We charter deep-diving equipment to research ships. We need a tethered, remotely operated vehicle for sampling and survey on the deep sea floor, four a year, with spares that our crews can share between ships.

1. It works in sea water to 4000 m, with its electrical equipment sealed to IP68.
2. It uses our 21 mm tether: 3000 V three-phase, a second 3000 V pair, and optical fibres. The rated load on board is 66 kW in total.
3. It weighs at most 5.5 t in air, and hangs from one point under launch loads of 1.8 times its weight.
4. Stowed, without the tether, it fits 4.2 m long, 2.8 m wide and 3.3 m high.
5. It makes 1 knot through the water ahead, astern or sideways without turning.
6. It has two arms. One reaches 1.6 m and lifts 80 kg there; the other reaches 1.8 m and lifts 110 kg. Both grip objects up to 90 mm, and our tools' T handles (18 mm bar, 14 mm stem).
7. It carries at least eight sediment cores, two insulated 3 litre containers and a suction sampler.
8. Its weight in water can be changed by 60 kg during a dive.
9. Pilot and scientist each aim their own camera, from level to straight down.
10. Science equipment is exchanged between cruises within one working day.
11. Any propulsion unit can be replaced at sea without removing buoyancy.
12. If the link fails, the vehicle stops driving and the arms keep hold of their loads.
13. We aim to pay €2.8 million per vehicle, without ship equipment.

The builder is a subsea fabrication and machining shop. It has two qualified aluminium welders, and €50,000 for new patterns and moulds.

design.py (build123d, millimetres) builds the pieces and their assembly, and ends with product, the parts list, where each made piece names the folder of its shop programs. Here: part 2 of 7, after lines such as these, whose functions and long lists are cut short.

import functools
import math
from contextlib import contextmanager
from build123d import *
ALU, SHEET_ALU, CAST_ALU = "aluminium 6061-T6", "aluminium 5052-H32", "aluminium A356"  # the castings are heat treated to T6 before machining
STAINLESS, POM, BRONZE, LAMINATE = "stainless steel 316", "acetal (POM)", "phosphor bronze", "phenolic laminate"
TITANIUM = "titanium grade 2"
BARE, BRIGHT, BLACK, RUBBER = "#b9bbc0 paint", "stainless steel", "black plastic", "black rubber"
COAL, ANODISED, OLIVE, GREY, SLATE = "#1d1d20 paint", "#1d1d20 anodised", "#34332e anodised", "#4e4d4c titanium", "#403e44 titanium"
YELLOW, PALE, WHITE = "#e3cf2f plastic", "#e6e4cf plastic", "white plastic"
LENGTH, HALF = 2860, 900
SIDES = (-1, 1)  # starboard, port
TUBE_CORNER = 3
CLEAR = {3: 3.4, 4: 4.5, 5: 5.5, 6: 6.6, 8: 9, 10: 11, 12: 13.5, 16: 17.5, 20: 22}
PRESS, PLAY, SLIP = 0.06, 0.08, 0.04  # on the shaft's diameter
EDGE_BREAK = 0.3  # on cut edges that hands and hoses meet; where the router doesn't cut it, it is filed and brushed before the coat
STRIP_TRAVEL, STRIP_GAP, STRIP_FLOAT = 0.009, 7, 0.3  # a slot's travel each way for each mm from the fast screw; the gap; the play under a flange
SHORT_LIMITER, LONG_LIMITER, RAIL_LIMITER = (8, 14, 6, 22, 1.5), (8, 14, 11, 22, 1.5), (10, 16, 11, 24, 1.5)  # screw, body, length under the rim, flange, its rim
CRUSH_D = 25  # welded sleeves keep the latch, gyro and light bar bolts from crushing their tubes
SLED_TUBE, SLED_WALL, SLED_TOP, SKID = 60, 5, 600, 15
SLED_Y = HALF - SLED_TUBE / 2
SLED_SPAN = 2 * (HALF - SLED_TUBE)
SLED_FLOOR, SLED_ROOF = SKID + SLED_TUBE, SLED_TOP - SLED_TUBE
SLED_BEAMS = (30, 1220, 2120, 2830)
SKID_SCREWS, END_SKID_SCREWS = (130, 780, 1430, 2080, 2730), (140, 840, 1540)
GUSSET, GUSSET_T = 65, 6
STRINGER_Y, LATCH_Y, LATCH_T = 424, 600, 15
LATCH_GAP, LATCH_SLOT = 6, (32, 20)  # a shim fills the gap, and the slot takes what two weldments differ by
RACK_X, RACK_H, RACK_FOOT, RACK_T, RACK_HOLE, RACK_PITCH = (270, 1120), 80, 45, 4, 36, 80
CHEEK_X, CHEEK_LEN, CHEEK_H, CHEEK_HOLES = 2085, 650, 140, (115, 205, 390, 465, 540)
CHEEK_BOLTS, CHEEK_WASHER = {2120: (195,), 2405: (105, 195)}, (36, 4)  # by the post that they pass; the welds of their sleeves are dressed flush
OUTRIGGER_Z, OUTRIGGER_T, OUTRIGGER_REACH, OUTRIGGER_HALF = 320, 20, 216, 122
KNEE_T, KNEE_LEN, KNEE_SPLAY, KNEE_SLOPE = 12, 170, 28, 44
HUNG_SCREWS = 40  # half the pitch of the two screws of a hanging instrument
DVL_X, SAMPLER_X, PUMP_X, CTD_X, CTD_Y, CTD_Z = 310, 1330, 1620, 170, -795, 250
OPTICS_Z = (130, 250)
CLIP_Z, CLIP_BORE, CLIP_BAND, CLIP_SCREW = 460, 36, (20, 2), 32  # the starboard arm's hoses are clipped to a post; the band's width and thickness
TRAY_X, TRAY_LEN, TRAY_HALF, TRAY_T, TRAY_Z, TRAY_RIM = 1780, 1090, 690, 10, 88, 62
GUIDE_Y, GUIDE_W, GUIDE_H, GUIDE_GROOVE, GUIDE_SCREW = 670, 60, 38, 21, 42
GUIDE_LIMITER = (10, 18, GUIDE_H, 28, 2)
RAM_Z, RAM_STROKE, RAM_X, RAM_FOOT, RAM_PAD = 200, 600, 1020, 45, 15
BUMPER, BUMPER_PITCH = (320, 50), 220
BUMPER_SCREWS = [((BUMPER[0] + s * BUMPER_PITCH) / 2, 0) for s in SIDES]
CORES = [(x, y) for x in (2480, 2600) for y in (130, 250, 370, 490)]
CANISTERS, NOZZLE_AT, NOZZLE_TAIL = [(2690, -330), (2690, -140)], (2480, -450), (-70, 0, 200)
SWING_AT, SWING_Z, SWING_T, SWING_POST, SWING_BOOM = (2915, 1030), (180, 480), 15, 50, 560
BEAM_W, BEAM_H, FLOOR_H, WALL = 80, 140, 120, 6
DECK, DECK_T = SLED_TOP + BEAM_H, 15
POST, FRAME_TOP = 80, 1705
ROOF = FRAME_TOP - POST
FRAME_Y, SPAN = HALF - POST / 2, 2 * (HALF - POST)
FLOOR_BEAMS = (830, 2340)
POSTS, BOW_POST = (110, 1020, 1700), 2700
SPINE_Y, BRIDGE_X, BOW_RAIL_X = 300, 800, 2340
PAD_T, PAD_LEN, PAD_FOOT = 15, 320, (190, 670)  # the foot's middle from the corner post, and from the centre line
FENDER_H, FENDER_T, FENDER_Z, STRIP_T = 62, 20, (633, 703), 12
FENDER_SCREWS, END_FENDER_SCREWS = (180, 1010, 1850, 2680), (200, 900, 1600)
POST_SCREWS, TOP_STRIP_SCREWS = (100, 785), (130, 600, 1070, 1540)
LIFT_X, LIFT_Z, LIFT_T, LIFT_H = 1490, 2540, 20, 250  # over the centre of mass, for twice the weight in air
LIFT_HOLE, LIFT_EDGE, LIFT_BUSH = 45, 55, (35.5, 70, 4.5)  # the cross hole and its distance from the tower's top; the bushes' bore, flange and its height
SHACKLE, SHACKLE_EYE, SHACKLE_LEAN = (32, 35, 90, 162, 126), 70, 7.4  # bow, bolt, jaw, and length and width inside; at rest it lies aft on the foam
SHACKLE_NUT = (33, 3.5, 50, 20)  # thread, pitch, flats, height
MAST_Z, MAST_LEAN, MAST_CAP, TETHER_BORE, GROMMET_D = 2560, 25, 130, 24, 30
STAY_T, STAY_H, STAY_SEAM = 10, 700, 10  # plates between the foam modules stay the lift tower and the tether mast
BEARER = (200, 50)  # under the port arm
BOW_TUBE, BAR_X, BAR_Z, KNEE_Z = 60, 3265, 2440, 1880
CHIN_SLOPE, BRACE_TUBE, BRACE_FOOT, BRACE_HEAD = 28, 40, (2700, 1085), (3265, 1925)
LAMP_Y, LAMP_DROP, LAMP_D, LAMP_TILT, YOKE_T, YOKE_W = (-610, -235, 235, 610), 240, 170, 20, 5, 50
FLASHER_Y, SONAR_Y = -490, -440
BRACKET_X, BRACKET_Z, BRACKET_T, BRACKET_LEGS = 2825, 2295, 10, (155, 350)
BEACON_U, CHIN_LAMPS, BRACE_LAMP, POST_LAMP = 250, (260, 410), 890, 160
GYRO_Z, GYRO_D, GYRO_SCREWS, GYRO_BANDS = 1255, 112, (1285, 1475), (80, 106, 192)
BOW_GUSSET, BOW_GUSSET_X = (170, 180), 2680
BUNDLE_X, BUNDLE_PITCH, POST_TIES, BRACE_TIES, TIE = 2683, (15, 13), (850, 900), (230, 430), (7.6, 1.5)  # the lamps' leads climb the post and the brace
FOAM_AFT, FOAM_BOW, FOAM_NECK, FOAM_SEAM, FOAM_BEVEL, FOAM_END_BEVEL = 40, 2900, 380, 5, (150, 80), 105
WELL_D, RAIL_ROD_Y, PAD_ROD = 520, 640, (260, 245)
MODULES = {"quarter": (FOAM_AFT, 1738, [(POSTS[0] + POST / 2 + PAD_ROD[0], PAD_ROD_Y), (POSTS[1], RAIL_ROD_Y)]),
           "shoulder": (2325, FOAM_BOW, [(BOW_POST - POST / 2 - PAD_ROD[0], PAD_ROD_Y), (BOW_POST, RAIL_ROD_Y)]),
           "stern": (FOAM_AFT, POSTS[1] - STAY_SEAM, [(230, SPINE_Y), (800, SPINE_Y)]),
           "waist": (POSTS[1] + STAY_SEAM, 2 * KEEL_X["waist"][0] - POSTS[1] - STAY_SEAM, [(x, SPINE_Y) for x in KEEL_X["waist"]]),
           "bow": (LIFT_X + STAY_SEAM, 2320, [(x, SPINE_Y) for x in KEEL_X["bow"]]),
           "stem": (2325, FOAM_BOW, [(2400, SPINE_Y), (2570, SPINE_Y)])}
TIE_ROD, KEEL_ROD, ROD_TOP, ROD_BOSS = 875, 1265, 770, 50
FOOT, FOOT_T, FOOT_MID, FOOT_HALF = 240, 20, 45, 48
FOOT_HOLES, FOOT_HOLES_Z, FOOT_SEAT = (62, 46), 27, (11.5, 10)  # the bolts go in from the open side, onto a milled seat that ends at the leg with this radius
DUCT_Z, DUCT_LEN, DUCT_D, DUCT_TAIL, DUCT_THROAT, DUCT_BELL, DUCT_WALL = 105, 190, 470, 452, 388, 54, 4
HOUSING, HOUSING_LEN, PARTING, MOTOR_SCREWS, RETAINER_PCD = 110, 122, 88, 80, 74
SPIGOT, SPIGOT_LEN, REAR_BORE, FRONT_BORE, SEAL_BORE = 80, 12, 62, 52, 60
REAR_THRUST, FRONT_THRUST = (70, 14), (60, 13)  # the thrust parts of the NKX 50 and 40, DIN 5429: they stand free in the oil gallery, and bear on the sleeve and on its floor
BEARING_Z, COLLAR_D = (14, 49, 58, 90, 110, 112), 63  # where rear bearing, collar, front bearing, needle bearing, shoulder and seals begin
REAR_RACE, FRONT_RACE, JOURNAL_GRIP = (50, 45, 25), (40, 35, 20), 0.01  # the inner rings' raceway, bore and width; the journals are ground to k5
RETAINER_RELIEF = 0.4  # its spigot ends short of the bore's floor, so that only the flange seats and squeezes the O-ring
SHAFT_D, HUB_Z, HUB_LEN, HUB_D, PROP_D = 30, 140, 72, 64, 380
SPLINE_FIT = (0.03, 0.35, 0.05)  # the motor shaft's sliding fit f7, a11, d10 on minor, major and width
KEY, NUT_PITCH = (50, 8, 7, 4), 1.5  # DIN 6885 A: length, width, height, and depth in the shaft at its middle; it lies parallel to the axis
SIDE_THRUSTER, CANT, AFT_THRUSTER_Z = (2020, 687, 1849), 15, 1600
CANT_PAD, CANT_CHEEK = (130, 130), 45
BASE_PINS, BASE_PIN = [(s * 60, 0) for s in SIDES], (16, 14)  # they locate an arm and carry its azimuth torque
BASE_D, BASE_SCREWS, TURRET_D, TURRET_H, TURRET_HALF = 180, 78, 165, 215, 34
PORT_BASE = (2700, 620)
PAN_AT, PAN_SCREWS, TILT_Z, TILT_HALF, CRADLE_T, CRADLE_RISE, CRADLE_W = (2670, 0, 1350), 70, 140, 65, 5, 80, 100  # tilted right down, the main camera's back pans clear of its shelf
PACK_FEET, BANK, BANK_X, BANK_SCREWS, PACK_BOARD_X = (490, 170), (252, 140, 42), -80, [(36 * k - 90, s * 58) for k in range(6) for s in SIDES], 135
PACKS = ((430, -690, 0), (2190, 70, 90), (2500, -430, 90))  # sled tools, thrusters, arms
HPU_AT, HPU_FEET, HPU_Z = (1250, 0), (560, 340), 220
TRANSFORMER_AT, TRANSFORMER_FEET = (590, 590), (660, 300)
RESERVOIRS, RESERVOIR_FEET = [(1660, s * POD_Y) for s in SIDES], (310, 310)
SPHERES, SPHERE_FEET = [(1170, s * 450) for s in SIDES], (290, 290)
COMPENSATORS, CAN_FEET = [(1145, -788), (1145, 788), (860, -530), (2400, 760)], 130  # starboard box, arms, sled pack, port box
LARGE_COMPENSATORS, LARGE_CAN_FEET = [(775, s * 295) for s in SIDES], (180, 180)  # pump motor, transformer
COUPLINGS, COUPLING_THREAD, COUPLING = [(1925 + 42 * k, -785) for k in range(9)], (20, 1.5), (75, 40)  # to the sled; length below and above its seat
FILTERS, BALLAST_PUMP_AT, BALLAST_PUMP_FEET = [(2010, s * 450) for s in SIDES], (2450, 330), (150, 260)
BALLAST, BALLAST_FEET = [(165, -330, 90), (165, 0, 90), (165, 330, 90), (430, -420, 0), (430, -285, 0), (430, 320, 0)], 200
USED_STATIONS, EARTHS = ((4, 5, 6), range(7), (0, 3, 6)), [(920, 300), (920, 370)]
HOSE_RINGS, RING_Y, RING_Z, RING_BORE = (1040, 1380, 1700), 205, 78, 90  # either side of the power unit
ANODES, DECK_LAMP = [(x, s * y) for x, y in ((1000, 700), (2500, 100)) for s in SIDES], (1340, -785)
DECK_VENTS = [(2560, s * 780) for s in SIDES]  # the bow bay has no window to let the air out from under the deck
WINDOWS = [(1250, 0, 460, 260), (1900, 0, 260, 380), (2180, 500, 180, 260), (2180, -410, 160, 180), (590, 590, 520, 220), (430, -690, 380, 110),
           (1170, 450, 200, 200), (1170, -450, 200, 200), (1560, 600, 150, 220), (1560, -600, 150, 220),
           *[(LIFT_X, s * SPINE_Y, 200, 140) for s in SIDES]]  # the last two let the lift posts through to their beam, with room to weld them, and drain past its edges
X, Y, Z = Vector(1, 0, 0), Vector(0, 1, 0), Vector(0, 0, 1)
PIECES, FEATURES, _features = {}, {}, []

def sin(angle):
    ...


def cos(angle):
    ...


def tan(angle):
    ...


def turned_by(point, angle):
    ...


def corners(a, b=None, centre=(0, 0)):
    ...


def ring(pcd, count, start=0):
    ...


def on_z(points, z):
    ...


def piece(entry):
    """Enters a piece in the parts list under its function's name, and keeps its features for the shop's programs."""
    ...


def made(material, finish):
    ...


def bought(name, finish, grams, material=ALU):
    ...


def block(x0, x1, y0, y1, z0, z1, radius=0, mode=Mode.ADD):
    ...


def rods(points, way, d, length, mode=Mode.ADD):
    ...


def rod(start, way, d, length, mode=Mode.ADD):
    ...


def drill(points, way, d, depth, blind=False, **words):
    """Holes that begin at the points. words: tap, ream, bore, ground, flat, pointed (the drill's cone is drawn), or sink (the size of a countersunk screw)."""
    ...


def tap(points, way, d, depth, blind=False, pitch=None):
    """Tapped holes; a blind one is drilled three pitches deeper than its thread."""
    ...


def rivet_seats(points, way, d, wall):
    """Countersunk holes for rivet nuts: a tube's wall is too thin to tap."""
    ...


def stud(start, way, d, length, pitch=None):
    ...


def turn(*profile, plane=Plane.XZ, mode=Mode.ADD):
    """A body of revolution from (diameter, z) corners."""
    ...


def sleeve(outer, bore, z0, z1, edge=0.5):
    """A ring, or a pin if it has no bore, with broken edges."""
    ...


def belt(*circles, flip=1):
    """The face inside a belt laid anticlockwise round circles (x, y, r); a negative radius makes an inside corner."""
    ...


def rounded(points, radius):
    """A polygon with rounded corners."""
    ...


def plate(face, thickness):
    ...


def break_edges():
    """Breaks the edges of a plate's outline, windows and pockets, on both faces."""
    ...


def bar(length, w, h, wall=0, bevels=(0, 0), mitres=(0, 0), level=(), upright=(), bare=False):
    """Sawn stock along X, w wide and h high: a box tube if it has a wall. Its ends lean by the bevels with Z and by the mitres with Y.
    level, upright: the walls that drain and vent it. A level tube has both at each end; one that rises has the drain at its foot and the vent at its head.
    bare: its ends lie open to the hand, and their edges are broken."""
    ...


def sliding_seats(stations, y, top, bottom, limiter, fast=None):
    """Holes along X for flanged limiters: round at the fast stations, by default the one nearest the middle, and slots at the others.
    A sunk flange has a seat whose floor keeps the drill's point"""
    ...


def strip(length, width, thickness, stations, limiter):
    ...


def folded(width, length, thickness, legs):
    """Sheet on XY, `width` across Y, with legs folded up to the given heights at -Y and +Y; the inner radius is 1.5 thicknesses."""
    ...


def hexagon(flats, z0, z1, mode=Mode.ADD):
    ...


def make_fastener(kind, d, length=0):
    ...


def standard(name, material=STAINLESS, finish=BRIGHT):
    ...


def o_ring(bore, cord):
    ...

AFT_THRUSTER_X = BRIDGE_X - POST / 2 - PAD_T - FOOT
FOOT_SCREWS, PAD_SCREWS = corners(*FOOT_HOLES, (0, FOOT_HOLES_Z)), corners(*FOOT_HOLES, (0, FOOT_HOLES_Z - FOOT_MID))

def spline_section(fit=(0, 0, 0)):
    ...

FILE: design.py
@made(ALU, ANODISED)
def make_seal_retainer():
    end = BEARING_Z[5] + RETAINER_RELIEF - HOUSING_LEN
    with BuildPart() as part:
        turn((53, end), (SEAL_BORE - 1.5, end), (SEAL_BORE - PLAY, end + 1), (SEAL_BORE - PLAY, 0), (88, 0), (88, 7), (86, 8), (60, 8), (60, 13), (56, 16), (40, 16), (40, 5),
             (52, 5), (52, -9))
        drill(on_z(ring(RETAINER_PCD, 4, 45), 8), -Z, CLEAR[5], 8)
    return part.part


@made(POM, BLACK)
def make_propeller_cap():
    with BuildPart() as part:
        turn((44, 0), (HUB_D - 1, 0), (HUB_D - 3, 10), (50, 23), (34, 32), (CLEAR[5], 32), (CLEAR[5], 20), (44, 20))
    return part.part


def ring_part(outer, bore, width):
    with BuildPart() as part:
        sleeve(outer, bore, 0, width, 0.4)
    return part.part


# Each bearing is drawn as one ring on a sliding journal; its inner ring is fixed to the shaft with retaining compound
# The shaft's collar lies between two ball thrust parts, so that the propeller's 1.7 kN, ahead or astern, meets a rating of 25 kN or more
def combined_bearing(outer, raceway, width, thrust):
    """Its thrust part lies at the origin."""
    (flange, step), bore = thrust, raceway + 0.05
    with BuildPart() as part:
        turn((bore, 0), (flange, 0), (flange, step), (outer, step), (outer, width - 0.4), (outer - 0.8, width), (bore + 0.8, width), (bore, width - 0.4))
    return part.part


@bought("combined needle and thrust bearing NKX 50, 50 x 62 x 35, thrust part 70 x 14", "bright steel", 300, "bearing steel 100Cr6")
def make_rear_bearing():
    return combined_bearing(REAR_BORE, REAR_RACE[0], BEARING_Z[1] - BEARING_Z[0], REAR_THRUST)


@bought("inner ring IR 45 x 50 x 25, hardened to 60 HRC and ground", "bright steel", 71, "bearing steel 100Cr6")
def make_rear_inner_ring():
    return ring_part(*REAR_RACE)


@bought("combined needle and thrust bearing NKX 40, 40 x 52 x 32, thrust part 60 x 13", "bright steel", 200, "bearing steel 100Cr6")
def make_front_bearing():
    return combined_bearing(FRONT_BORE, FRONT_RACE[0], BEARING_Z[3] - BEARING_Z[2], FRONT_THRUST)


@bought("needle bearing 40 x 52 x 20", "bright steel", 90, "bearing steel 100Cr6")
def make_needle_bearing():
    return ring_part(FRONT_BORE, FRONT_RACE[0] + 0.05, BEARING_Z[4] - BEARING_Z[3])


@bought("inner ring IR 35 x 40 x 20, hardened to 60 HRC and ground", "bright steel", 44, "bearing steel 100Cr6")
def make_front_inner_ring():
    return ring_part(*FRONT_RACE)


def shaft_seal():
    """The two stand back to back. The room between them is packed full of grease, with no air, which follows the sea's pressure; the grease is not drawn"""
    with BuildPart() as part:
        turn((39, 0), (52, 0), (52, 7), (49, 7), (49, 2), (41, 2), (40, 6), (36.5, 6), (35, 4.5), (38, 1.5))
    return part.part


@bought("rotary shaft seal 35 x 52 x 7, short pressure lip for 2.5 bar, nbr, packed with grease", RUBBER, 18, "rubber NBR")
def make_lip_seal():
    return shaft_seal()


@bought("rotary shaft seal 35 x 52 x 7, PTFE lip for 10 bar, packed with grease", WHITE, 20, "rubber FKM")
def make_sea_seal():
    return shaft_seal()


@standard("ORING 80x3", "rubber NBR", RUBBER)
def make_motor_ring():
    return o_ring(SPIGOT, 3)


@standard("ORING 60x2", "rubber NBR", RUBBER)
def make_retainer_ring():
    return o_ring(60, 2)


@bought("parallel key DIN6885 A 8 x 7 x 50, stainless A4", BRIGHT, 21, STAINLESS)
def make_propeller_key():
    with BuildPart() as part:
        with BuildSketch():
            SlotOverall(KEY[0], KEY[1])
        extrude(amount=KEY[2])
    return part.part


@standard("ISO7089 M20")
def make_propeller_washer():
    return ring_part(37, 21, 3)


@bought("self-locking thin nut M20 x 1.5, all-metal, stainless A4", BRIGHT, 42, STAINLESS)
def make_propeller_nut():
    with BuildPart() as part:
        hexagon(30, 0, 10)
        rod((0, 0, 10), Z, 27, 2)
        tap([(0, 0, 0)], Z, 20, 12, pitch=NUT_PITCH)
    return part.part


@bought("socket cap screw M5 x 25 with nylon locking patch, DIN 267-28, stainless A4", BRIGHT, 4.5, STAINLESS)
def make_cap_locking_screw():
    with BuildPart() as part:
        add(make_fastener("Cap screw", 5, 25))
        stud((0, 0, 0), -Z, 5, 25)
    return part.part


THRUSTER_MOTOR, MOTOR_BEND, MOTOR_KNEE = "bent-axis hydraulic motor, 45 cc, 250 bar, splined shaft", 40, -95
MOTOR_BARREL = 145


@bought(THRUSTER_MOTOR, COAL, 11200)
def make_thruster_motor():
    barrel = Plane((0, 0, MOTOR_KNEE), x_dir=X, z_dir=(0, -sin(MOTOR_BEND), -cos(MOTOR_BEND)))
    with BuildPart() as part:
        block(-54, 54, -54, 54, -14, 0, 12)
        rod((0, 0, 0), Z, SPIGOT - 0.05, SPIGOT_LEN)
        rod((0, 0, -14), -Z, 92, -14 - MOTOR_KNEE)
        with Locations((0, 0, MOTOR_KNEE)):
            Sphere(50)
        with BuildSketch(barrel):
            RectangleRounded(102, 102, 34)
        extrude(amount=MOTOR_BARREL)
        rods([barrel.from_local_coords((x, 0, MOTOR_BARREL)) for x in (-25, 25)], barrel.z_dir, 42, 25)  # ports, 1 inch BSP
        rod((0, 0, SPIGOT_LEN), -Z, 30.2, 42, Mode.SUBTRACT)
        rod((0, 0, -30), -Z, 56.2, 10.2, Mode.SUBTRACT)
        drill(on_z(corners(MOTOR_SCREWS), -14), Z, CLEAR[12], 14)
    return part.part


@bought(THRUSTER_MOTOR, "bright steel", 420, "alloy steel 42CrMo4")
def make_thruster_motor_shaft():
    with BuildPart() as part:
        rod((0, 0, 13), -Z, 30, 43.1)
        rod((0, 0, -30.1), -Z, 56, 10)  # drive flange
        extrude(Pos(0, 0, 13) * spline_section(SPLINE_FIT), amount=30)
    return part.part


# =====================================================================================================================
# Tool sled. A tube lies along X; keels, rails and the swing boom flood through their open ends.
# =====================================================================================================================
def sled_tube(length, below=(), above=(), latch=(), **ends):
    """below, above: (x, thread) of the rivet nuts in those walls; latch: sleeves through both sides."""
    half = SLED_TUBE / 2
    with BuildPart() as part:
        bar(length, SLED_TUBE, SLED_TUBE, SLED_WALL, **ends)
        for x, d in below:
            rivet_seats([(x, 0, -half)], Z, d, SLED_WALL)
        for x, d in above:
            rivet_seats([(x, 0, half)], -Z, d, SLED_WALL)
        for x in latch:
            drill([(x, -half, 0)], Y, CRUSH_D, SLED_TUBE)
    return part.part


def crush_sleeve(bore, length):
    with BuildPart() as part:
        rod((0, 0, 0), X, CRUSH_D, length)
        rod((0, 0, 0), X, bore, length, Mode.SUBTRACT)
    _features.append(dict(kind="tube", d=CRUSH_D, wall=(CRUSH_D - bore) / 2, length=length))
    return part.part


@made(ALU, BARE)
def make_latch_sleeve():
    return crush_sleeve(17, SLED_TUBE)


@made(ALU, BARE)
def make_short_sleeve():
    return crush_sleeve(13, BOW_TUBE)


@made(ALU, BARE)
def make_long_sleeve():
    return crush_sleeve(13, POST)


@made(ALU, BARE)
def make_sled_keel():
    return sled_tube(LENGTH, below=[(x, 8) for x in SKID_SCREWS], bare=True)


@made(ALU, BARE)
def make_sled_rail():
    return sled_tube(LENGTH, bare=True)


@made(ALU, BARE)
def make_sled_post():
    return sled_tube(SLED_ROOF - SLED_FLOOR, upright=(Y, Y))


def bolted_post(heights, clips=()):
    with BuildPart() as part:
        bar(SLED_ROOF - SLED_FLOOR, SLED_TUBE, SLED_TUBE, SLED_WALL, upright=(Y, Y))
        for z in clips:
            rivet_seats([(z - SLED_FLOOR, 0, SLED_TUBE / 2)], -Z, 8, SLED_WALL)
        drill([(z - SLED_FLOOR, 0, SLED_TUBE / 2) for z in heights], -Z, CRUSH_D, SLED_TUBE)
    return part.part


@made(ALU, BARE)
def make_aft_cheek_post():
    return bolted_post(CHEEK_BOLTS[min(CHEEK_BOLTS)])


@made(ALU, BARE)
def make_middle_cheek_post():
    return bolted_post(CHEEK_BOLTS[max(CHEEK_BOLTS)], [CLIP_Z + CLIP_SCREW])


@bought("isolating washer for M12, 36 x 4, black nylon", BLACK, 4, "PA6")
def make_cheek_washer():
    return ring_part(CHEEK_WASHER[0], 13, CHEEK_WASHER[1])


@bought(f"rubber-lined P-clip DIN 3016, {CLIP_BORE} x {CLIP_BAND[0]}, for M8, stainless A4", RUBBER, 30, STAINLESS)
def make_hose_clip():
    """The hoses run along X, and its tab lies on XY."""
    (width, thickness), r = CLIP_BAND, CLIP_BORE / 2 + CLIP_BAND[1]
    with BuildPart() as part:
        rod((-width / 2, 0, r + 0.5), X, 2 * r, width)
        block(-width / 2, width / 2, -2, CLIP_SCREW + width / 2, 0, thickness)
        rod((-width / 2, 0, r + 0.5), X, CLIP_BORE, width, Mode.SUBTRACT)
        drill([(0, CLIP_SCREW, 0)], Z, CLEAR[8], thickness)
    return part.part


@made(ALU, BARE)
def make_sled_instrument_post():
    with BuildPart() as part:
        bar(SLED_ROOF - SLED_FLOOR, SLED_TUBE, SLED_TUBE, SLED_WALL, upright=(Y, Y))
        rivet_seats([(z - SLED_FLOOR, -SLED_TUBE / 2, 0) for z in OPTICS_Z], Y, 8, SLED_WALL)
        rivet_seats([(CTD_Z + k * 18 - SLED_FLOOR, 0, SLED_TUBE / 2) for k in SIDES], -Z, 8, SLED_WALL)
    return part.part


@made(ALU, BARE)
def make_sled_arm_post():
    """Solid, for the starboard arm's overturning moment"""
    with BuildPart() as part:
        bar(SLED_ROOF - SLED_FLOOR, SLED_TUBE, SLED_TUBE)
    return part.part


@made(ALU, BARE)
def make_sled_floor_beam():
    return sled_tube(SLED_SPAN, below=[(x, 8) for x in END_SKID_SCREWS], above=[(SLED_SPAN / 2 + s * (GUIDE_Y + GUIDE_SCREW), 10) for s in SIDES], level=(Y, Z))


@made(ALU, BARE)
def make_sled_roof_beam():
    return sled_tube(SLED_SPAN, latch=[SLED_SPAN / 2 + s * LATCH_Y for s in SIDES], level=(-Z, Y))


def stringer(bay, hung):
    start = SLED_BEAMS[bay] + SLED_TUBE / 2
    return sled_tube(SLED_BEAMS[bay + 1] - SLED_TUBE / 2 - start, below=[(x - start + s * HUNG_SCREWS, 10) for x in hung for s in SIDES], level=(Y, Z))


@made(ALU, BARE)
def make_aft_stringer():
    return stringer(0, [DVL_X])


@made(ALU, BARE)
def make_middle_stringer():
    return stringer(1, [SAMPLER_X, PUMP_X])


@made(ALU, BARE)
def make_sled_gusset():
    with BuildPart() as part:
        with BuildSketch():
            with BuildLine():
                Polyline((8, GUSSET), (0, GUSSET), (0, 0), (GUSSET, 0), (GUSSET, 8))
                RadiusArc((GUSSET, 8), (8, GUSSET), 1.3 * GUSSET)
            make_face()
        extrude(amount=GUSSET_T)
    return part.part


def sunk_limiter(screw, body, length, flange, height):
    """It takes the screw's preload, and its conical flange keeps a polyethylene strip down while it slides"""
    neck, bore = length - (flange - body) / 2 / tan(59), CLEAR[screw]
    with BuildPart() as part:
        turn((bore, 0), (body - 0.6, 0), (body, 0.3), (body, neck), (flange, length), (flange, length + height - 0.3), (flange - 0.6, length + height), (bore, length + height))
    return part.part


@made(STAINLESS, BRIGHT)
def make_short_limiter():
    return sunk_limiter(*SHORT_LIMITER)


@made(STAINLESS, BRIGHT)
def make_long_limiter():
    return sunk_limiter(*LONG_LIMITER)


@made(STAINLESS, BRIGHT)
def make_rail_limiter():
    return sunk_limiter(*RAIL_LIMITER)


END_SKID_STATIONS = [x - STRIP_GAP for x in END_SKID_SCREWS]


@made("HDPE", BLACK)
def make_side_skid():
    return strip(LENGTH, SLED_TUBE, SKID, SKID_SCREWS, SHORT_LIMITER)


@made("HDPE", BLACK)
def make_end_skid():
    return strip(SLED_SPAN - 2 * STRIP_GAP, SLED_TUBE, SKID, END_SKID_STATIONS, SHORT_LIMITER)


RACK_LEN = SLED_SPAN + 70


@made(SHEET_ALU, COAL)
def make_perforated_rail():
    count = RACK_LEN // RACK_PITCH
    with BuildPart() as part:
        folded(RACK_H, RACK_LEN, RACK_T, (RACK_FOOT, 0))
        drill([((k - (count - 1) / 2) * RACK_PITCH, 6, RACK_T) for k in range(count)], -Z, RACK_HOLE, RACK_T)
        rims, sides = part.edges().filter_by(GeomType.CIRCLE).filter_by(lambda edge: edge.is_closed), part.edges().filter_by(Axis.X)
        ends = [edge for end in part.faces().filter_by(Axis.X) for edge in end.edges() if abs(edge.length - RACK_T) > 0.01]
        chamfer(rims + sides.group_by(Axis.Y)[-1] + sides.group_by(Axis.Z)[-1] + ends, EDGE_BREAK)
    return part.part


@made(ALU, BARE)
def make_sled_cheek():
    with BuildPart() as part:
        plate(rounded([(0, 0), (CHEEK_LEN, 0), (CHEEK_LEN, CHEEK_H), (0, CHEEK_H)], 5), GUSSET_T)
        drill([(x, CHEEK_H / 2, GUSSET_T) for x in CHEEK_HOLES], -Z, 52, GUSSET_T)
        break_edges()
        drill([(x - CHEEK_X, z - SLED_FLOOR, GUSSET_T) for x, heights in CHEEK_BOLTS.items() for z in heights], -Z, CLEAR[12], GUSSET_T)
    return part.part

@made(ALU, BARE)
def make_outrigger():
    """X runs out along the diagonal from the sled's corner, and the notch takes the corner post."""
    notch, tip = SLED_TUBE * cos(45), OUTRIGGER_REACH + 105
    half = [(-notch, notch), (0, 2 * notch), (OUTRIGGER_REACH - 60, OUTRIGGER_HALF), (OUTRIGGER_REACH + 60, OUTRIGGER_HALF), (tip, 60)]
    with BuildPart() as part:
        with BuildSketch():
            Polygon((0, 0), *[(x, -y) for x, y in half], *half[::-1], align=None)
        extrude(amount=OUTRIGGER_T)
        break_edges()
        drill(on_z(corners(BASE_SCREWS, centre=(OUTRIGGER_REACH, 0)), OUTRIGGER_T), -Z, CLEAR[12], OUTRIGGER_T)
        drill(on_z(placed(BASE_PINS, OUTRIGGER_REACH, 0), OUTRIGGER_T), -Z, BASE_PIN[0], OUTRIGGER_T, ream=True)
    return part.part


KNEE_H = OUTRIGGER_Z - SLED_FLOOR


def knee(side):
    with BuildPart() as part:
        bar(KNEE_LEN, KNEE_T, KNEE_H, bevels=(0, KNEE_SLOPE), mitres=(side * KNEE_SPLAY, 0))
    return part.part


@made(ALU, BARE)
def make_front_knee():
    return knee(-1)


@made(ALU, BARE)
def make_side_knee():
    return knee(1)


# ---- Drawer
GUIDE_X = SLED_BEAMS[1] - SLED_TUBE / 2
GROOVE_Z = TRAY_Z - SLED_FLOOR
GUIDE_SECTION = [(0, 0), (GUIDE_W, 0), (GUIDE_W, GUIDE_H), (0, GUIDE_H), (0, GROOVE_Z + TRAY_T + 0.8), (GUIDE_GROOVE, GROOVE_Z + TRAY_T + 0.8), (GUIDE_GROOVE, GROOVE_Z), (0, GROOVE_Z)]


@made("HDPE", "#9a9ca0 plastic")
def make_drawer_guide():
    with BuildPart() as part:
        with BuildSketch(Plane.YZ):
            Polygon(*GUIDE_SECTION, align=None)
        extrude(amount=LENGTH - GUIDE_X)
        stations = sorted({x - GUIDE_X for x in SLED_BEAMS[1:]} | {LENGTH - x for x in SLED_BEAMS[1:]})  # drilled to fit either side
        sliding_seats(stations, GUIDE_SCREW, GUIDE_H, 0, GUIDE_LIMITER, fast=stations[1:3])
    return part.part


@bought("flanged compression limiter for M10, 18 x 38, stainless", BRIGHT, 58, STAINLESS)
def make_guide_limiter():
    """It takes the screw's preload, under which the polyethylene would creep, and leaves the guide free to slide."""
    screw, body, length, flange, height = GUIDE_LIMITER
    with BuildPart() as part:
        turn((CLEAR[screw], 0), (body - 1, 0), (body, 0.5), (body, length), (flange, length), (flange, length + height), (CLEAR[screw], length + height))
    return part.part


@made(ALU, "#8e9092 paint")
def make_drawer_floor():
    with BuildPart() as part:
        block(0, TRAY_LEN, -TRAY_HALF, TRAY_HALF, 0, TRAY_T)
        for y in (-450, -150, 150, 450):
            block(110, 560, y - 110, y + 110, 0, TRAY_T, 30, Mode.SUBTRACT)
        break_edges()
        drill([(x - TRAY_X, y, 0) for x, y in CORES + CANISTERS + [NOZZLE_AT]], Z, CLEAR[8], TRAY_T, sink=8)
    return part.part


TRAY_RIM_Y = GUIDE_Y - 25


@made(ALU, BARE)
def make_drawer_side():
    with BuildPart() as part:
        bar(TRAY_LEN - 2 * TRAY_T, TRAY_RIM, TRAY_T)
    return part.part


@made(ALU, BARE)
def make_drawer_front():
    with BuildPart() as part:
        bar(2 * TRAY_RIM_Y, TRAY_RIM, TRAY_T)
        tap([(TRAY_RIM_Y + s * BUMPER_PITCH / 2, 0, TRAY_T / 2) for s in SIDES], -Z, 8, TRAY_T)
    return part.part


@made("HDPE", BLACK)
def make_drawer_bumper():
    with BuildPart() as part:
        bar(*BUMPER, SKID)
        drill(on_z(BUMPER_SCREWS, SKID / 2), -Z, CLEAR[8], SKID, sink=8)
    return part.part


@made(ALU, BARE)
def make_drawer_back():
    lug = RAM_Z - TRAY_Z - TRAY_T
    with BuildPart() as part:
        plate(belt((-TRAY_RIM_Y, 0, 0), (TRAY_RIM_Y, 0, 0), (TRAY_RIM_Y, TRAY_RIM, 0), (110, TRAY_RIM + 20, -20), (0, lug, 35), (-110, TRAY_RIM + 20, -20),
                (-TRAY_RIM_Y, TRAY_RIM, 0)), TRAY_T)
        drill([(0, lug, TRAY_T)], -Z, CLEAR[12], TRAY_T)
    return part.part


@made(ALU, BARE)
def make_ram_pad():
    with BuildPart() as part:
        block(-25, 25, -RAM_FOOT - 20, RAM_FOOT + 20, 0, RAM_PAD, 4)
        tap([(0, s * RAM_FOOT, RAM_PAD) for s in SIDES], -Z, 10, RAM_PAD)
    return part.part


DRAWER_RAM = f"hydraulic cylinder 32/20 x {RAM_STROKE}, foot mounted, with port reliefs set to 35 bar"


@bought(DRAWER_RAM, COAL, 4600, STAINLESS)
def make_drawer_barrel():
    foot, drop = SLED_BEAMS[1] - RAM_X, RAM_Z - SLED_FLOOR - RAM_PAD
    with BuildPart() as part:
        rod((0, 0, 0), X, 44, RAM_STROKE + 110)
        block(foot - 25, foot + 25, -28, 28, -drop, 28)
        block(foot - 25, foot + 25, -RAM_FOOT - 15, RAM_FOOT + 15, -drop, 12 - drop)
        rod((30, 0, 0), X, 32, RAM_STROKE + 32, Mode.SUBTRACT)
        rod((30, 0, 0), X, 20.1, RAM_STROKE + 110, Mode.SUBTRACT)
        drill([(foot, s * RAM_FOOT, -drop) for s in SIDES], Z, CLEAR[10], 12)
    return part.part


@bought(DRAWER_RAM, "chrome", 1900, STAINLESS)
def make_drawer_rod():
    with BuildPart() as part:
        rod((30, 0, 0), X, 31.9, 32)
        rod((30, 0, 0), X, 20, TRAY_X - RAM_X - 30)
        tap([(TRAY_X - RAM_X, 0, 0)], -X, 12, 26)
    return part.part


@bought("push core 70 x 250 with T handle, in its quiver", BLACK, 1400, "PVC")
def make_push_core():
    with BuildPart() as part:
        turn((0, 0), (88, 0), (88, 120), (96, 120), (96, 140), (80, 140), (80, 230), (50, 236), (14, 236), (14, 320), (0, 320))
        rod((-40, 0, 320), X, 18, 80)
        tap([(0, 0, 0)], Z, 8, 24)
    return part.part


@bought("suction nozzle, 32 mm bore, with T handle and hose tail, in its quiver", BLACK, 1200, "PVC")
def make_suction_nozzle():
    with BuildPart() as part:
        turn((0, 0), (64, 0), (64, 130), (44, 130), (44, 226), (14, 236), (14, 320), (0, 320))
        rod((-40, 0, 320), X, 18, 80)
        rod(NOZZLE_TAIL, X, 32, -NOZZLE_TAIL[0])
        tap([(0, 0, 0)], Z, 8, 24)
    return part.part


@bought("insulated sample canister, 3 litres, with lid", "#5d6066 plastic", 3200, "PVC")
def make_sample_canister():
    with BuildPart() as part:
        turn((0, 0), (160, 0), (160, 90), (170, 90), (170, 110), (160, 110), (160, 250), (172, 250), (172, 275), (60, 285), (30, 285), (30, 390), (0, 390))
        tap([(0, 0, 0)], Z, 8, 24)
    return part.part


# ---- Swing arm. A shelf's origin is the pivot.
def swing_shelf():
    x, y = LENGTH - SWING_AT[0], HALF - SWING_AT[1]
    plate(belt((x - SLED_TUBE, y, 0), (x, y, 0), (0, 0, 62), (x - SLED_TUBE + 10, y + 50, 10)), SWING_T)


@made(ALU, BARE)
def make_lower_swing_shelf():
    with BuildPart() as part:
        swing_shelf()
        drill([(0, 0, SWING_T)], -Z, 24, SWING_T, ream=True)
    return part.part


@made(ALU, BARE)
def make_upper_swing_shelf():
    with BuildPart() as part:
        swing_shelf()
        drill([(0, 0, SWING_T)], -Z, 34, SWING_T)
        tap(on_z(corners(PAN_SCREWS), SWING_T), -Z, 8, SWING_T)
    return part.part


SWING_LEN = SWING_Z[1] - SWING_Z[0] - SWING_T - 4


@made(BRONZE, "bronze")
def make_swing_bush():
    with BuildPart() as part:
        turn((16 + PLAY, -SWING_T), (23, -SWING_T), (24 + PRESS, 1 - SWING_T), (24 + PRESS, 0), (40, 0), (40, 3), (17, 3), (16 + PLAY, 2.5))
    return part.part


@bought("shoulder screw ISO 7379 16 x 20, M12, stainless A4", BRIGHT, 80, STAINLESS)
def make_swing_pivot():
    with BuildPart() as part:
        turn((0, -31), (24, -31), (24, -20), (16, -20), (16, 0), (0, 0))
        hexagon(8, -31, -25, Mode.SUBTRACT)
        stud((0, 0, 0), Z, 12, 18)
    return part.part


@made(ALU, BARE)
def make_swing_post():
    with BuildPart() as part:
        bar(SWING_LEN, SWING_POST, SWING_POST)
        tap([(0, 0, 0)], X, 12, 26, blind=True)
        drill([(SWING_LEN, 0, 0)], -X, 24, 45, blind=True, flat=True)
        drill([(SWING_LEN - 22, -SWING_POST / 2, 0)], Y, 8, SWING_POST)
    return part.part


SPRING_PIN = "slotted spring pin ISO 8752 8 x 50, heavy duty, austenitic stainless"


def spring_pin():
    with BuildPart() as part:
        sleeve(8, 5, 0, SWING_POST, 0.4)
        block(0, 5, -0.4, 0.4, 0, SWING_POST, mode=Mode.SUBTRACT)
    return part.part


@bought(SPRING_PIN, BRIGHT, 11, STAINLESS)
def make_swing_pin():
    return spring_pin()


@made(ALU, BARE)
def make_swing_boom():
    with BuildPart() as part:
        bar(SWING_BOOM, BRACE_TUBE, BRACE_TUBE, 5, bare=True)
        drill([(x, 0, BRACE_TUBE / 2) for x in (SWING_BOOM - 230, SWING_BOOM - 110)], -Z, CLEAR[8], BRACE_TUBE)
    return part.part


SWING_DRIVE = "hydraulic rotary actuator, 180 degrees, 200 N m at 207 bar"


@bought(SWING_DRIVE, COAL, 3200)
def make_swing_actuator():
    with BuildPart() as part:
        block(-46, 46, -46, 46, 0, 12, 10)
        rod((0, 0, 12), Z, 80, 62)
        rod((0, -95, 46), Y, 52, 190)
        rod((0, 0, 0), Z, 30.1, 60, Mode.SUBTRACT)
        drill(on_z(corners(PAN_SCREWS), 0), Z, CLEAR[8], 12)
    return part.part


@bought(SWING_DRIVE, BRIGHT, 600, STAINLESS)
def make_swing_actuator_shaft():
    with BuildPart() as part:
        rod((0, 0, -SWING_T), Z, 30, SWING_T + 59.9)
        rod((0, 0, -SWING_T), -Z, 23.9, 40)
        rod((0, -15, -SWING_T - 23), Y, 8, 30, Mode.SUBTRACT)
    return part.part


# ---- Sled instruments
def hung_flange():
    block(-HUNG_SCREWS - 16, HUNG_SCREWS + 16, -25, 25, -8, 0, 10)
    drill([(s * HUNG_SCREWS, 0, 0) for s in SIDES], -Z, CLEAR[10], 8)


@bought("Doppler velocity log, 1200 kHz, 6000 m, 24 V 8 W", WHITE, 12000, TITANIUM)
def make_doppler_log():
    with BuildPart() as part:
        turn((0, 0), (44, 0), (44, -55), (185, -65), (185, -95), (150, -95), (150, -220), (175, -225), (175, -255), (110, -290), (0, -290))
        hung_flange()
    return part.part


@bought("suction sampler chamber with filter, 2 litres", BLACK, 3500, "PVC")
def make_suction_sampler():
    with BuildPart() as part:
        turn((0, 0), (40, 0), (40, -110), (100, -120), (100, -370), (90, -380), (0, -380))
        hung_flange()
    return part.part


@bought("hydraulic suction pump, 100 l/min", BLACK, 6000)
def make_suction_pump():
    with BuildPart() as part:
        turn((0, 0), (44, 0), (44, -50), (120, -56), (160, -90), (160, -140), (70, -150), (0, -150))
        hung_flange()
    return part.part


CTD_D, CTD_EAR = 88, (66, 12)  # the pinch screw's distance from the axis, and half the width over the ears


@bought("CTD probe with pump, 7000 m, 12 V 3 W", BRIGHT, 7300, TITANIUM)
def make_ctd_probe():
    with BuildPart() as part:
        turn((0, -150), (CTD_D, -150), (CTD_D, -40), (CTD_D + 8, -40), (CTD_D + 8, -32), (CTD_D - 0.2, -32),
             (CTD_D - 0.2, 148), (CTD_D - 3, 148), (CTD_D - 3, 151), (CTD_D - 0.2, 151), (CTD_D - 0.2, 170), (60, 175), (60, 250), (0, 255))
    return part.part


@bought("instrument clamp 88 mm with stand-off foot, polyethylene", WHITE, 600, "HDPE")
def make_ctd_clamp():
    x, y = SLED_BEAMS[0] - CTD_X, -SLED_Y + SLED_TUBE / 2 - CTD_Y
    with BuildPart() as part:
        block(x - 25, x + 25, y, y + 14, -32, 32)
        block(x + 20, -30, y + 4, y + 50, -32, 32)
        rod((0, 0, -32), Z, CTD_D + 22, 64)
        ear, half = CTD_EAR
        block(40, ear + 12, -half, half, -16, 16)
        rod((0, 0, -32), Z, CTD_D - 0.2, 64, Mode.SUBTRACT)
        block(40, ear + 12, -2, 2, -32, 32, mode=Mode.SUBTRACT)
        drill([(ear, -half, 0)], Y, CLEAR[8], 2 * half)
        drill([(x, y, k * 18) for k in SIDES], Y, CLEAR[8], 14)
    return part.part


@bought("transmissometer, 250 mm path, 6000 m, 12 V 0.5 W", "#9fb4b8 paint", 3600)
def make_transmissometer():
    with BuildPart() as part:
        rods([(x, 0, -110) for x in (-60, -125)], Z, 42, 290)
        for z in (0, OPTICS_Z[1] - OPTICS_Z[0]):
            block(-125, 0, -8, 26, z - 12, z + 12)
            block(-10, 0, -8, 52, z - 12, z + 12)
            drill([(0, 40, z)], -X, CLEAR[8], 10)
    return part.part


# =====================================================================================================================
# Machinery frame
# =====================================================================================================================
def frame_tube(length, height=POST, rivets=(), through=(), bevels=(0, 0), **ends):
    """rivets: (x, z) of the M8 rivet nuts in the wall at -Y; through: (x, d) of holes down through both walls."""
    with BuildPart() as part:
        bar(length, POST, height, WALL, bevels, **ends)
        for x, z in rivets:
            rivet_seats([(x, -POST / 2, z)], Y, 8, WALL)
        for x, d in through:
            drill([(x, 0, height / 2)], -Z, d, height)
    return part.part


END_FENDER_STATIONS = [x + FENDER_T for x in END_FENDER_SCREWS]
FENDER_ROWS = [z - SLED_TOP - BEAM_H / 2 for z in FENDER_Z]


@made(ALU, BARE)
def make_side_beam():
    return frame_tube(LENGTH, BEAM_H, [(x, z) for x in FENDER_SCREWS for z in FENDER_ROWS], level=(Y, Z), bare=True)


@made(ALU, BARE)
def make_end_beam():
    return frame_tube(SPAN, BEAM_H, [(x - POST, z) for x in END_FENDER_SCREWS for z in FENDER_ROWS], level=(Y, Z))


@made(ALU, BARE)
def make_floor_beam():
    return frame_tube(SPAN, FLOOR_H, level=(-Z, Y))


@made(ALU, BARE)
def make_side_post():
    return frame_tube(ROOF - DECK, rivets=[(x, 0) for x in POST_SCREWS], upright=(Y, Y))


@made(ALU, BARE)
def make_lift_post():
    return frame_tube(ROOF - DECK + DECK_T, upright=(-Z, -Z))


@made(ALU, BARE)
def make_bow_post():
    return frame_tube(FRAME_TOP - DECK, through=[(z - DECK, CRUSH_D) for z in GYRO_SCREWS], upright=(-Z, -Z))


TOP_RAIL = POSTS[2] - POSTS[0] + POST


@made(ALU, BARE)
def make_top_rail():
    return frame_tube(TOP_RAIL, rivets=[(x, 0) for x in TOP_STRIP_SCREWS], bare=True)


@made(ALU, BARE)
def make_bow_rail():
    return frame_tube(BOW_POST - POST / 2 - BOW_RAIL_X)


@made(ALU, BARE)
def make_cross_rail():
    return frame_tube(SPAN, through=[(SPAN / 2 + s * RAIL_ROD_Y, CLEAR[16]) for s in SIDES] + [(SPAN / 2, GROMMET_D)], level=(-Z, Y))


def spine(x0, x1):
    start = x0 + POST / 2
    return frame_tube(x1 - x0 - POST, through=[(x - start, CLEAR[16]) for *_, points in MODULES.values() for x, y in points if y == SPINE_Y and x0 < x < x1], level=(Y, Y))


@made(ALU, BARE)
def make_aft_spine():
    return spine(*POSTS[:2])


@made(ALU, BARE)
def make_middle_spine():
    return spine(*POSTS[1:])


@made(ALU, BARE)
def make_bow_spine():
    return spine(POSTS[2], BOW_POST)


@made(ALU, BARE)
def make_thruster_bridge():
    length = 2 * SPINE_Y - POST
    with BuildPart() as part:
        bar(length, POST, POST, WALL, level=(-Z, Y))
        drill([(length / 2 + x, POST / 2, AFT_THRUSTER_Z + z - ROOF - POST / 2) for x, z in FOOT_SCREWS if z > FOOT_HOLES_Z], -Y, CLEAR[12], WALL)  # room for two bolts' tips
    return part.part


@made("HDPE", BLACK)
def make_side_fender():
    return strip(LENGTH - STRIP_GAP, FENDER_H, FENDER_T, FENDER_SCREWS, LONG_LIMITER)


@made("HDPE", BLACK)
def make_end_fender():
    return strip(2 * (HALF + FENDER_T), FENDER_H, FENDER_T, END_FENDER_STATIONS, LONG_LIMITER)


@made("HDPE", BLACK)
def make_post_strip():
    return strip(ROOF - DECK, POST, STRIP_T, POST_SCREWS, SHORT_LIMITER)


@made("HDPE", BLACK)
def make_top_strip():
    return strip(TOP_RAIL, POST - 2, STRIP_T, TOP_STRIP_SCREWS, SHORT_LIMITER)


def placed(points, x, y, heading=0):
    return [(x + u, y + v) for u, v in (turned_by(p, heading) for p in points)]


CAN_SCREWS = [(s * CAN_FEET / 2, 0) for s in SIDES]
BALLAST_SCREWS = [(s * BALLAST_FEET / 2, 0) for s in SIDES]
RING_FEET = [(x, s * RING_Y) for x in HOSE_RINGS for s in SIDES]


@made(ALU, BARE)
def make_deck():
    m10 = [p for at in PACKS for p in placed(corners(*PACK_FEET), *at)] + [p for at in COMPENSATORS + FILTERS for p in placed(CAN_SCREWS, *at)]
    m10 += [p for at in RESERVOIRS for p in corners(*RESERVOIR_FEET, at)] + corners(*BALLAST_PUMP_FEET, BALLAST_PUMP_AT) + ANODES
    m10 += [p for at in LARGE_COMPENSATORS for p in corners(*LARGE_CAN_FEET, at)]
    m12 = corners(*HPU_FEET, HPU_AT) + corners(*TRANSFORMER_FEET, TRANSFORMER_AT) + [p for at in SPHERES for p in corners(*SPHERE_FEET, at)]
    m12 += [p for at in BALLAST for p in placed(BALLAST_SCREWS, *at)]
    with BuildPart() as part:
        block(BEAM_W, LENGTH - BEAM_W, -SPAN / 2, SPAN / 2, 0, DECK_T, 10)
        rod((AFT_THRUSTER_X, 0, 0), Z, DUCT_D, DECK_T, Mode.SUBTRACT)  # lets the aft vertical thruster's wash through
        for x, y, length, width in WINDOWS:
            block(x - length / 2, x + length / 2, y - width / 2, y + width / 2, 0, DECK_T, 30, Mode.SUBTRACT)
        break_edges()
        drill(on_z(DECK_VENTS, DECK_T), -Z, 20, DECK_T)
        tap(on_z(m10, DECK_T), -Z, 10, DECK_T)
        tap(on_z(m12, DECK_T), -Z, 12, DECK_T)
        tap(on_z(EARTHS + [DECK_LAMP] + RING_FEET, DECK_T), -Z, 8, DECK_T)
        tap(on_z(COUPLINGS, DECK_T), -Z, COUPLING_THREAD[0], DECK_T, pitch=COUPLING_THREAD[1])
        drill(on_z(corners(BASE_SCREWS, centre=PORT_BASE), DECK_T), -Z, CLEAR[12], DECK_T)
        drill(on_z(placed(BASE_PINS, *PORT_BASE), DECK_T), -Z, BASE_PIN[0], DECK_T, ream=True)
    return part.part


BEARER_X = FLOOR_BEAMS[1] + POST / 2


@made(ALU, BARE)
def make_arm_bearer():
    """Solid, from the floor beam to the end beam; the port arm's stalled shoulder, 5500 N m, stresses it to 66 MPa."""
    with BuildPart() as part:
        bar(LENGTH - BEAM_W - BEARER_X, *BEARER)
        drill(on_z(corners(BASE_SCREWS, centre=(PORT_BASE[0] - BEARER_X, 0)), BEARER[1] / 2), -Z, CLEAR[12], BEARER[1])
    return part.part


@bought("flat-face quick coupling ISO 16028 size 10, both halves, bulkhead stud M20 x 1.5, 250 bar, stainless", BRIGHT, 330, STAINLESS)
def make_quick_coupling():
    (d, pitch), (below, above) = COUPLING_THREAD, COUPLING
    with BuildPart() as part:
        stud((0, 0, 0), -Z, d, DECK_T + 3, pitch)
        rod((0, 0, 0), -Z, 14, above)
        hexagon(27, 0, 10)
        turn((0, 10), (20, 10), (20, 22), (30, 22), (30, 58), (22, 62), (16, below), (0, below))
    return part.part


@bought(f"hose support ring, {RING_BORE} mm bore, rubber covered stainless, with M8 stud", RUBBER, 130, STAINLESS)
def make_hose_ring():
    with BuildPart() as part:
        with Locations(Plane.YZ * Pos(0, RING_Z)):
            Torus(RING_BORE / 2 + 4, 4)
        rod((0, 0, 0), Z, 7, RING_Z - RING_BORE / 2 - 4)
        hexagon(13, 0, 6)
        stud((0, 0, 0), -Z, 8, 13)
    return part.part


@made(ALU, BARE)
def make_latch_lug():
    drop = SLED_TUBE / 2
    with BuildPart() as part:
        plate(belt((0, 0, 36), (60, drop, 0), (-60, drop, 0)), LATCH_T)
        with BuildSketch():
            SlotOverall(*LATCH_SLOT)
        extrude(amount=LATCH_T, mode=Mode.SUBTRACT)
    return part.part


@made(ALU, ANODISED)
def make_latch_shim():
    """Its thickness is chosen when the sled is first fitted."""
    with BuildPart() as part:
        block(-30, 30, -60, 25, 0, LATCH_GAP, 8)
        drill([(0, 0, LATCH_GAP)], -Z, CLEAR[16], LATCH_GAP)
    return part.part


@bought("large washer ISO 7093 M16, 50 x 3, stainless A4", BRIGHT, 41, STAINLESS)
def make_latch_washer():
    return ring_part(50, 17, 3)


PAD_W = SPAN / 2 - SPINE_Y - POST / 2


@made(ALU, BARE)
def make_thruster_pad():
    """The origin is the corner between the side rail and the end rail."""
    with BuildPart() as part:
        block(0, PAD_LEN, 0, PAD_W, 0, PAD_T)
        block(70, PAD_LEN - 70, 300, PAD_W - 50, 0, PAD_T, 30, Mode.SUBTRACT)
        break_edges()
        tap(on_z(placed(PAD_SCREWS, PAD_FOOT[0], SPAN / 2 - PAD_FOOT[1], 45), PAD_T), -Z, 12, PAD_T)
        drill([(*PAD_ROD, PAD_T)], -Z, CLEAR[16], PAD_T)
    return part.part


@made(ALU, BARE)
def make_rod_boss():
    """It makes a thruster pad as thick as the rails, so that the nuts of the tie rod there clamp as the others do, and the foam rests on it"""
    with BuildPart() as part:
        rod((0, 0, 0), X, ROD_BOSS, POST - PAD_T)
        drill([(0, 0, 0)], X, CLEAR[16], POST - PAD_T)
    return part.part


@made(ALU, BARE)
def make_upright_pad():
    with BuildPart() as part:
        block(-CANT_PAD[0] / 2, CANT_PAD[0] / 2, -CANT_PAD[1] / 2 + 7, CANT_PAD[1] / 2 - 7, 0, PAD_T, 6)
        tap(on_z(PAD_SCREWS, PAD_T), -Z, 12, PAD_T)
    return part.part


@made(ALU, BARE)
def make_cant_cheek():
    """X runs outboard from the centre line, Y up from the frame's top; the slanted edge carries a side thruster's pad."""
    _, y, z = SIDE_THRUSTER
    back = [(y - (FOOT + PAD_T) * cos(CANT) - h * sin(CANT), z - FRAME_TOP - (FOOT + PAD_T) * sin(CANT) + h * cos(CANT)) for h in (FOOT_MID - 58, FOOT_MID + 58)]
    root, clear = SPINE_Y + POST / 2, FOAM_NECK + 5
    with BuildPart() as part:
        plate(belt((root, 6 - POST, 0), (root + 50, 26 - POST, 20), (*back[0], 0), (*back[1], 0), (clear, back[1][1], 0), (clear - 8, -12, -8), (root, -4, 0)), PAD_T)
    return part.part


# The eye is a shackle whose bolt goes through the tower; two cheeks take the load to the lift posts, and these to a solid beam under the deck
@made(ALU, BARE)
def make_lift_beam():
    """The launch load, 42 kN at each post, bends it to 57 MPa."""
    with BuildPart() as part:
        bar(SPAN, 2 * POST, FLOOR_H)
    return part.part


@made(ALU, BARE)
def make_lift_cheek():
    half = SPINE_Y + POST / 2 - 10
    with BuildPart() as part:
        block(-half, half, 0, LIFT_H, 0, LIFT_T, 15)
    return part.part


@made(ALU, BARE)
def make_lift_tower():
    """88 kN stresses it to 31 MPa beside the cross hole, which is painted and holds no water."""
    with BuildPart() as part:
        bar(LIFT_Z - ROOF + LIFT_H, POST, POST, bare=True)
        drill([(LIFT_EDGE, -POST / 2, 0)], Y, LIFT_HOLE, POST)
    return part.part


@made(LAMINATE, "#4a3524 plastic")
def make_lift_bush():
    """The two keep the shackle's steel off the aluminium, and bear 33 MPa."""
    (bore, flange, height), length = LIFT_BUSH, POST / 2 - 1
    with BuildPart() as part:
        turn((bore, -length), (LIFT_HOLE - 1, -length), (LIFT_HOLE + 0.1, 1 - length), (LIFT_HOLE + 0.1, 0), (flange, 0), (flange, height), (bore + 2, height), (bore, height - 1))
    return part.part


@made(ALU, BARE)
def make_lift_stay():
    """From the tower's or the mast's side down to a spine; X runs outboard."""
    reach = SPINE_Y
    with BuildPart() as part:
        plate(belt((0, 0, 0), (reach, 0, 0), (reach - 10, 20, 10), (30, STAY_H - 10, 10), (0, STAY_H, 0)), STAY_T)
    return part.part


@made(ALU, BARE)
def make_lift_web():
    """It makes one wall of tower and mast, so that a pull fore or aft on either bends neither."""
    with BuildPart() as part:
        block(0, LIFT_X - POSTS[1] - POST, 0, STAY_H, 0, STAY_T)
    return part.part


@bought("rubber grommet for a 30 mm hole in 6 mm wall, bore 22", RUBBER, 8, "rubber CR")
def make_tether_grommet():
    with BuildPart() as part:
        turn((22, -3), (GROMMET_D + 6, -3), (GROMMET_D + 6, 0), (GROMMET_D, 0), (GROMMET_D, WALL), (GROMMET_D + 2, WALL), (GROMMET_D - 1, WALL + 3), (22, WALL + 3))
    return part.part


SHACKLE_HALF = SHACKLE[2] / 2 + SHACKLE[0]
SHACKLE_LOCK = SHACKLE_HALF + SHACKLE_NUT[3] + 4.5
SHACKLE_NAME, GALVANISED = "{} of a wide-mouth safety shackle, 9.5 t working load, alloy steel, hot-dip galvanised", "zinc steel"


@bought(SHACKLE_NAME.format("bow"), GALVANISED, 3700, "alloy steel 42CrMo4")
def make_lift_eye():
    """The bolt lies along Z, and the bow reaches along X."""
    d, bolt, jaw, length, width = SHACKLE
    r, leg = (width + d) / 2, (jaw + d) / 2
    centre = (bolt + d) / 2 + length - r
    with BuildPart() as part:
        with BuildLine(Plane.XZ) as path:
            bend = JernArc((centre + r, 0), (0, 1), r, 100)
            Spline(bend @ 1, (SHACKLE_EYE / 3, leg), tangents=(bend % 1, (-1, 0)))
            mirror(about=Plane.XY)
        with BuildSketch(Plane((SHACKLE_EYE / 3, 0, leg), z_dir=X)):
            Circle(d / 2 - 0.5)
        sweep(path=path.wire())
        for side in SIDES:
            rod((0, 0, side * jaw / 2), Z * side, SHACKLE_EYE, d)
        rod((0, 0, -SHACKLE_HALF), Z, bolt + 1, 2 * SHACKLE_HALF, Mode.SUBTRACT)
    return part.part


@bought(SHACKLE_NAME.format("cross-drilled bolt"), GALVANISED, 1700, "alloy steel 42CrMo4")
def make_shackle_bolt():
    d, pitch, flats, height = SHACKLE_NUT
    with BuildPart() as part:
        hexagon(flats, -SHACKLE_HALF - height, -SHACKLE_HALF)
        rod((0, 0, -SHACKLE_HALF), Z, SHACKLE[1], 2 * SHACKLE_HALF - 2 * pitch)
        stud((0, 0, SHACKLE_HALF - 2 * pitch), Z, d, height + 2 * pitch + 16, pitch)
        rod((-d, 0, SHACKLE_LOCK), X, 8, 2 * d, Mode.SUBTRACT)
    return part.part


@bought(SHACKLE_NAME.format("nut"), GALVANISED, 210, "alloy steel 42CrMo4")
def make_shackle_nut():
    d, pitch, flats, height = SHACKLE_NUT
    with BuildPart() as part:
        hexagon(flats, 0, height)
        tap([(0, 0, 0)], Z, d, height, pitch=pitch)
    return part.part


@bought(SPRING_PIN, BRIGHT, 11, STAINLESS)
def make_shackle_pin():
    """It keeps the nut on."""
    return spring_pin()


RADIO = "radio beacon with battery and pressure switch, 7000 m"


@bought(RADIO, YELLOW, 1500, POM)
def make_radio_beacon():
    with BuildPart() as part:
        turn((0, 0), (76, 0), (76, 150), (60, 160), (0, 160))
        stud((0, 0, 0), -Z, 10, 30)
    return part.part

@bought(RADIO, "#c98a7a plastic", 100, "TPU")
def make_radio_beacon_cap():
    return dome(60, 25, 25)


@made(ALU, BARE)
def make_tether_mast():
    return frame_tube(MAST_Z - FRAME_TOP, bevels=(0, MAST_LEAN), upright=(Z, Z))


MAST_SCREWS = [(0, s * 54) for s in SIDES] + [(s * 58, 0) for s in SIDES]


@made(ALU, BARE)
def make_mast_cap():
    with BuildPart() as part:
        rod((0, 0, 0), Z, MAST_CAP + 20, PAD_T)
        drill([(0, 0, PAD_T)], -Z, TETHER_BORE + 16, PAD_T)
        tap(on_z(MAST_SCREWS, PAD_T), -Z, 10, PAD_T)
    return part.part


@bought("umbilical termination with bend restrictor, for 21 mm cable", "#6b5f3a paint", 7500, STAINLESS)
def make_termination():
    with BuildPart() as part:
        turn((TETHER_BORE, 0), (140, 0), (140, 14), (84, 14), (80, 140), (58, 165), (52, 260), (66, 265), (66, 305), (36, 350), (TETHER_BORE, 350))
        drill(on_z(MAST_SCREWS, 0), Z, CLEAR[10], 14)
    return part.part


# =====================================================================================================================
# Bow
# =====================================================================================================================
BOW_FACE = BOW_POST + POST / 2
BOW_Y = HALF - BOW_TUBE / 2
CHIN_LEN = (BAR_X - BOW_TUBE / 2 - BOW_FACE) / cos(CHIN_SLOPE)
BRACE_LEN, BRACE_SLOPE = math.dist(BRACE_FOOT, BRACE_HEAD), math.degrees(math.atan2(BRACE_HEAD[1] - BRACE_FOOT[1], BRACE_HEAD[0] - BRACE_FOOT[0]))
INNER_RUN, INNER_RISE = BAR_X - BOW_FACE, BAR_Z - BOW_TUBE / 2 - ROOF - POST / 2
INNER_SLOPE = math.degrees(math.atan2(INNER_RISE, INNER_RUN))
BAR_LEN, BAR_BOLTS = 2 * (HALF - BOW_TUBE), (*LAMP_Y, FLASHER_Y, SONAR_Y)
BRACKET_SCREWS = [(BAR_X - BRACKET_X, z) for z in (-30, -150)]


@made(ALU, BARE)
def make_chin_rail():
    with BuildPart() as part:
        bar(CHIN_LEN, BOW_TUBE, BOW_TUBE, 5, (CHIN_SLOPE, CHIN_SLOPE), upright=(-Z, Z))
        rivet_seats([(x, -BOW_TUBE / 2, 0) for x in CHIN_LAMPS], Y, 8, 5)
    return part.part


@made(ALU, BARE)
def make_bow_gusset():
    """It lies on the corner of bow rail and post; X runs forward and Y up."""
    length, height = BOW_GUSSET
    with BuildPart() as part:
        plate(rounded([(0, 0), (-length, 0), (-length, -30), (-20, -height), (0, -height)], 5), GUSSET_T)
        drill([(-95, -40, GUSSET_T)], -Z, 16, GUSSET_T)
    return part.part


def cable_tie(tube, x, across):
    """It goes round a square tube along Z, and round the six leads that lie on its -Y face about x."""
    (width, thickness), deep, half = TIE, BUNDLE_PITCH[1], tube / 2 - TUBE_CORNER
    inside = [(half, half, TUBE_CORNER), (-half, half, TUBE_CORNER), (-half, -half, TUBE_CORNER), *[(x + s * across, -tube / 2 - 7 - deep, 6.5) for s in SIDES], (half, -half, TUBE_CORNER)]
    with BuildPart() as part:
        plate(belt(*[(u, v, r + thickness) for u, v, r in inside]), width)
        extrude(belt(*inside), amount=width, dir=Z, mode=Mode.SUBTRACT)
        block(-5, 5, tube / 2 + thickness, tube / 2 + 8, 0, width, 1)
    return part.part


def tie(length):
    return piece({"bought": f"cable tie {TIE[0]} x {length}, weatherproof nylon", "material": "PA6", "finish": BLACK, "grams": round(length / 80), "flexible": True})


@tie(450)
def make_post_tie():
    return cable_tie(POST, BUNDLE_X - BOW_POST, BUNDLE_PITCH[0])


@tie(300)
def make_brace_tie():
    return cable_tie(BRACE_TUBE, 0, BUNDLE_PITCH[0] * sin(BRACE_SLOPE))


@made(ALU, BARE)
def make_bow_upright():
    stations = [POST_LAMP] + [BRACKET_Z + z - KNEE_Z for _, z in BRACKET_SCREWS]
    with BuildPart() as part:
        bar(BAR_Z + BOW_TUBE / 2 - KNEE_Z, BOW_TUBE, BOW_TUBE, 5, bare=True)
        rivet_seats([(x, -BOW_TUBE / 2, 0) for x in stations], Y, 8, 5)
    return part.part
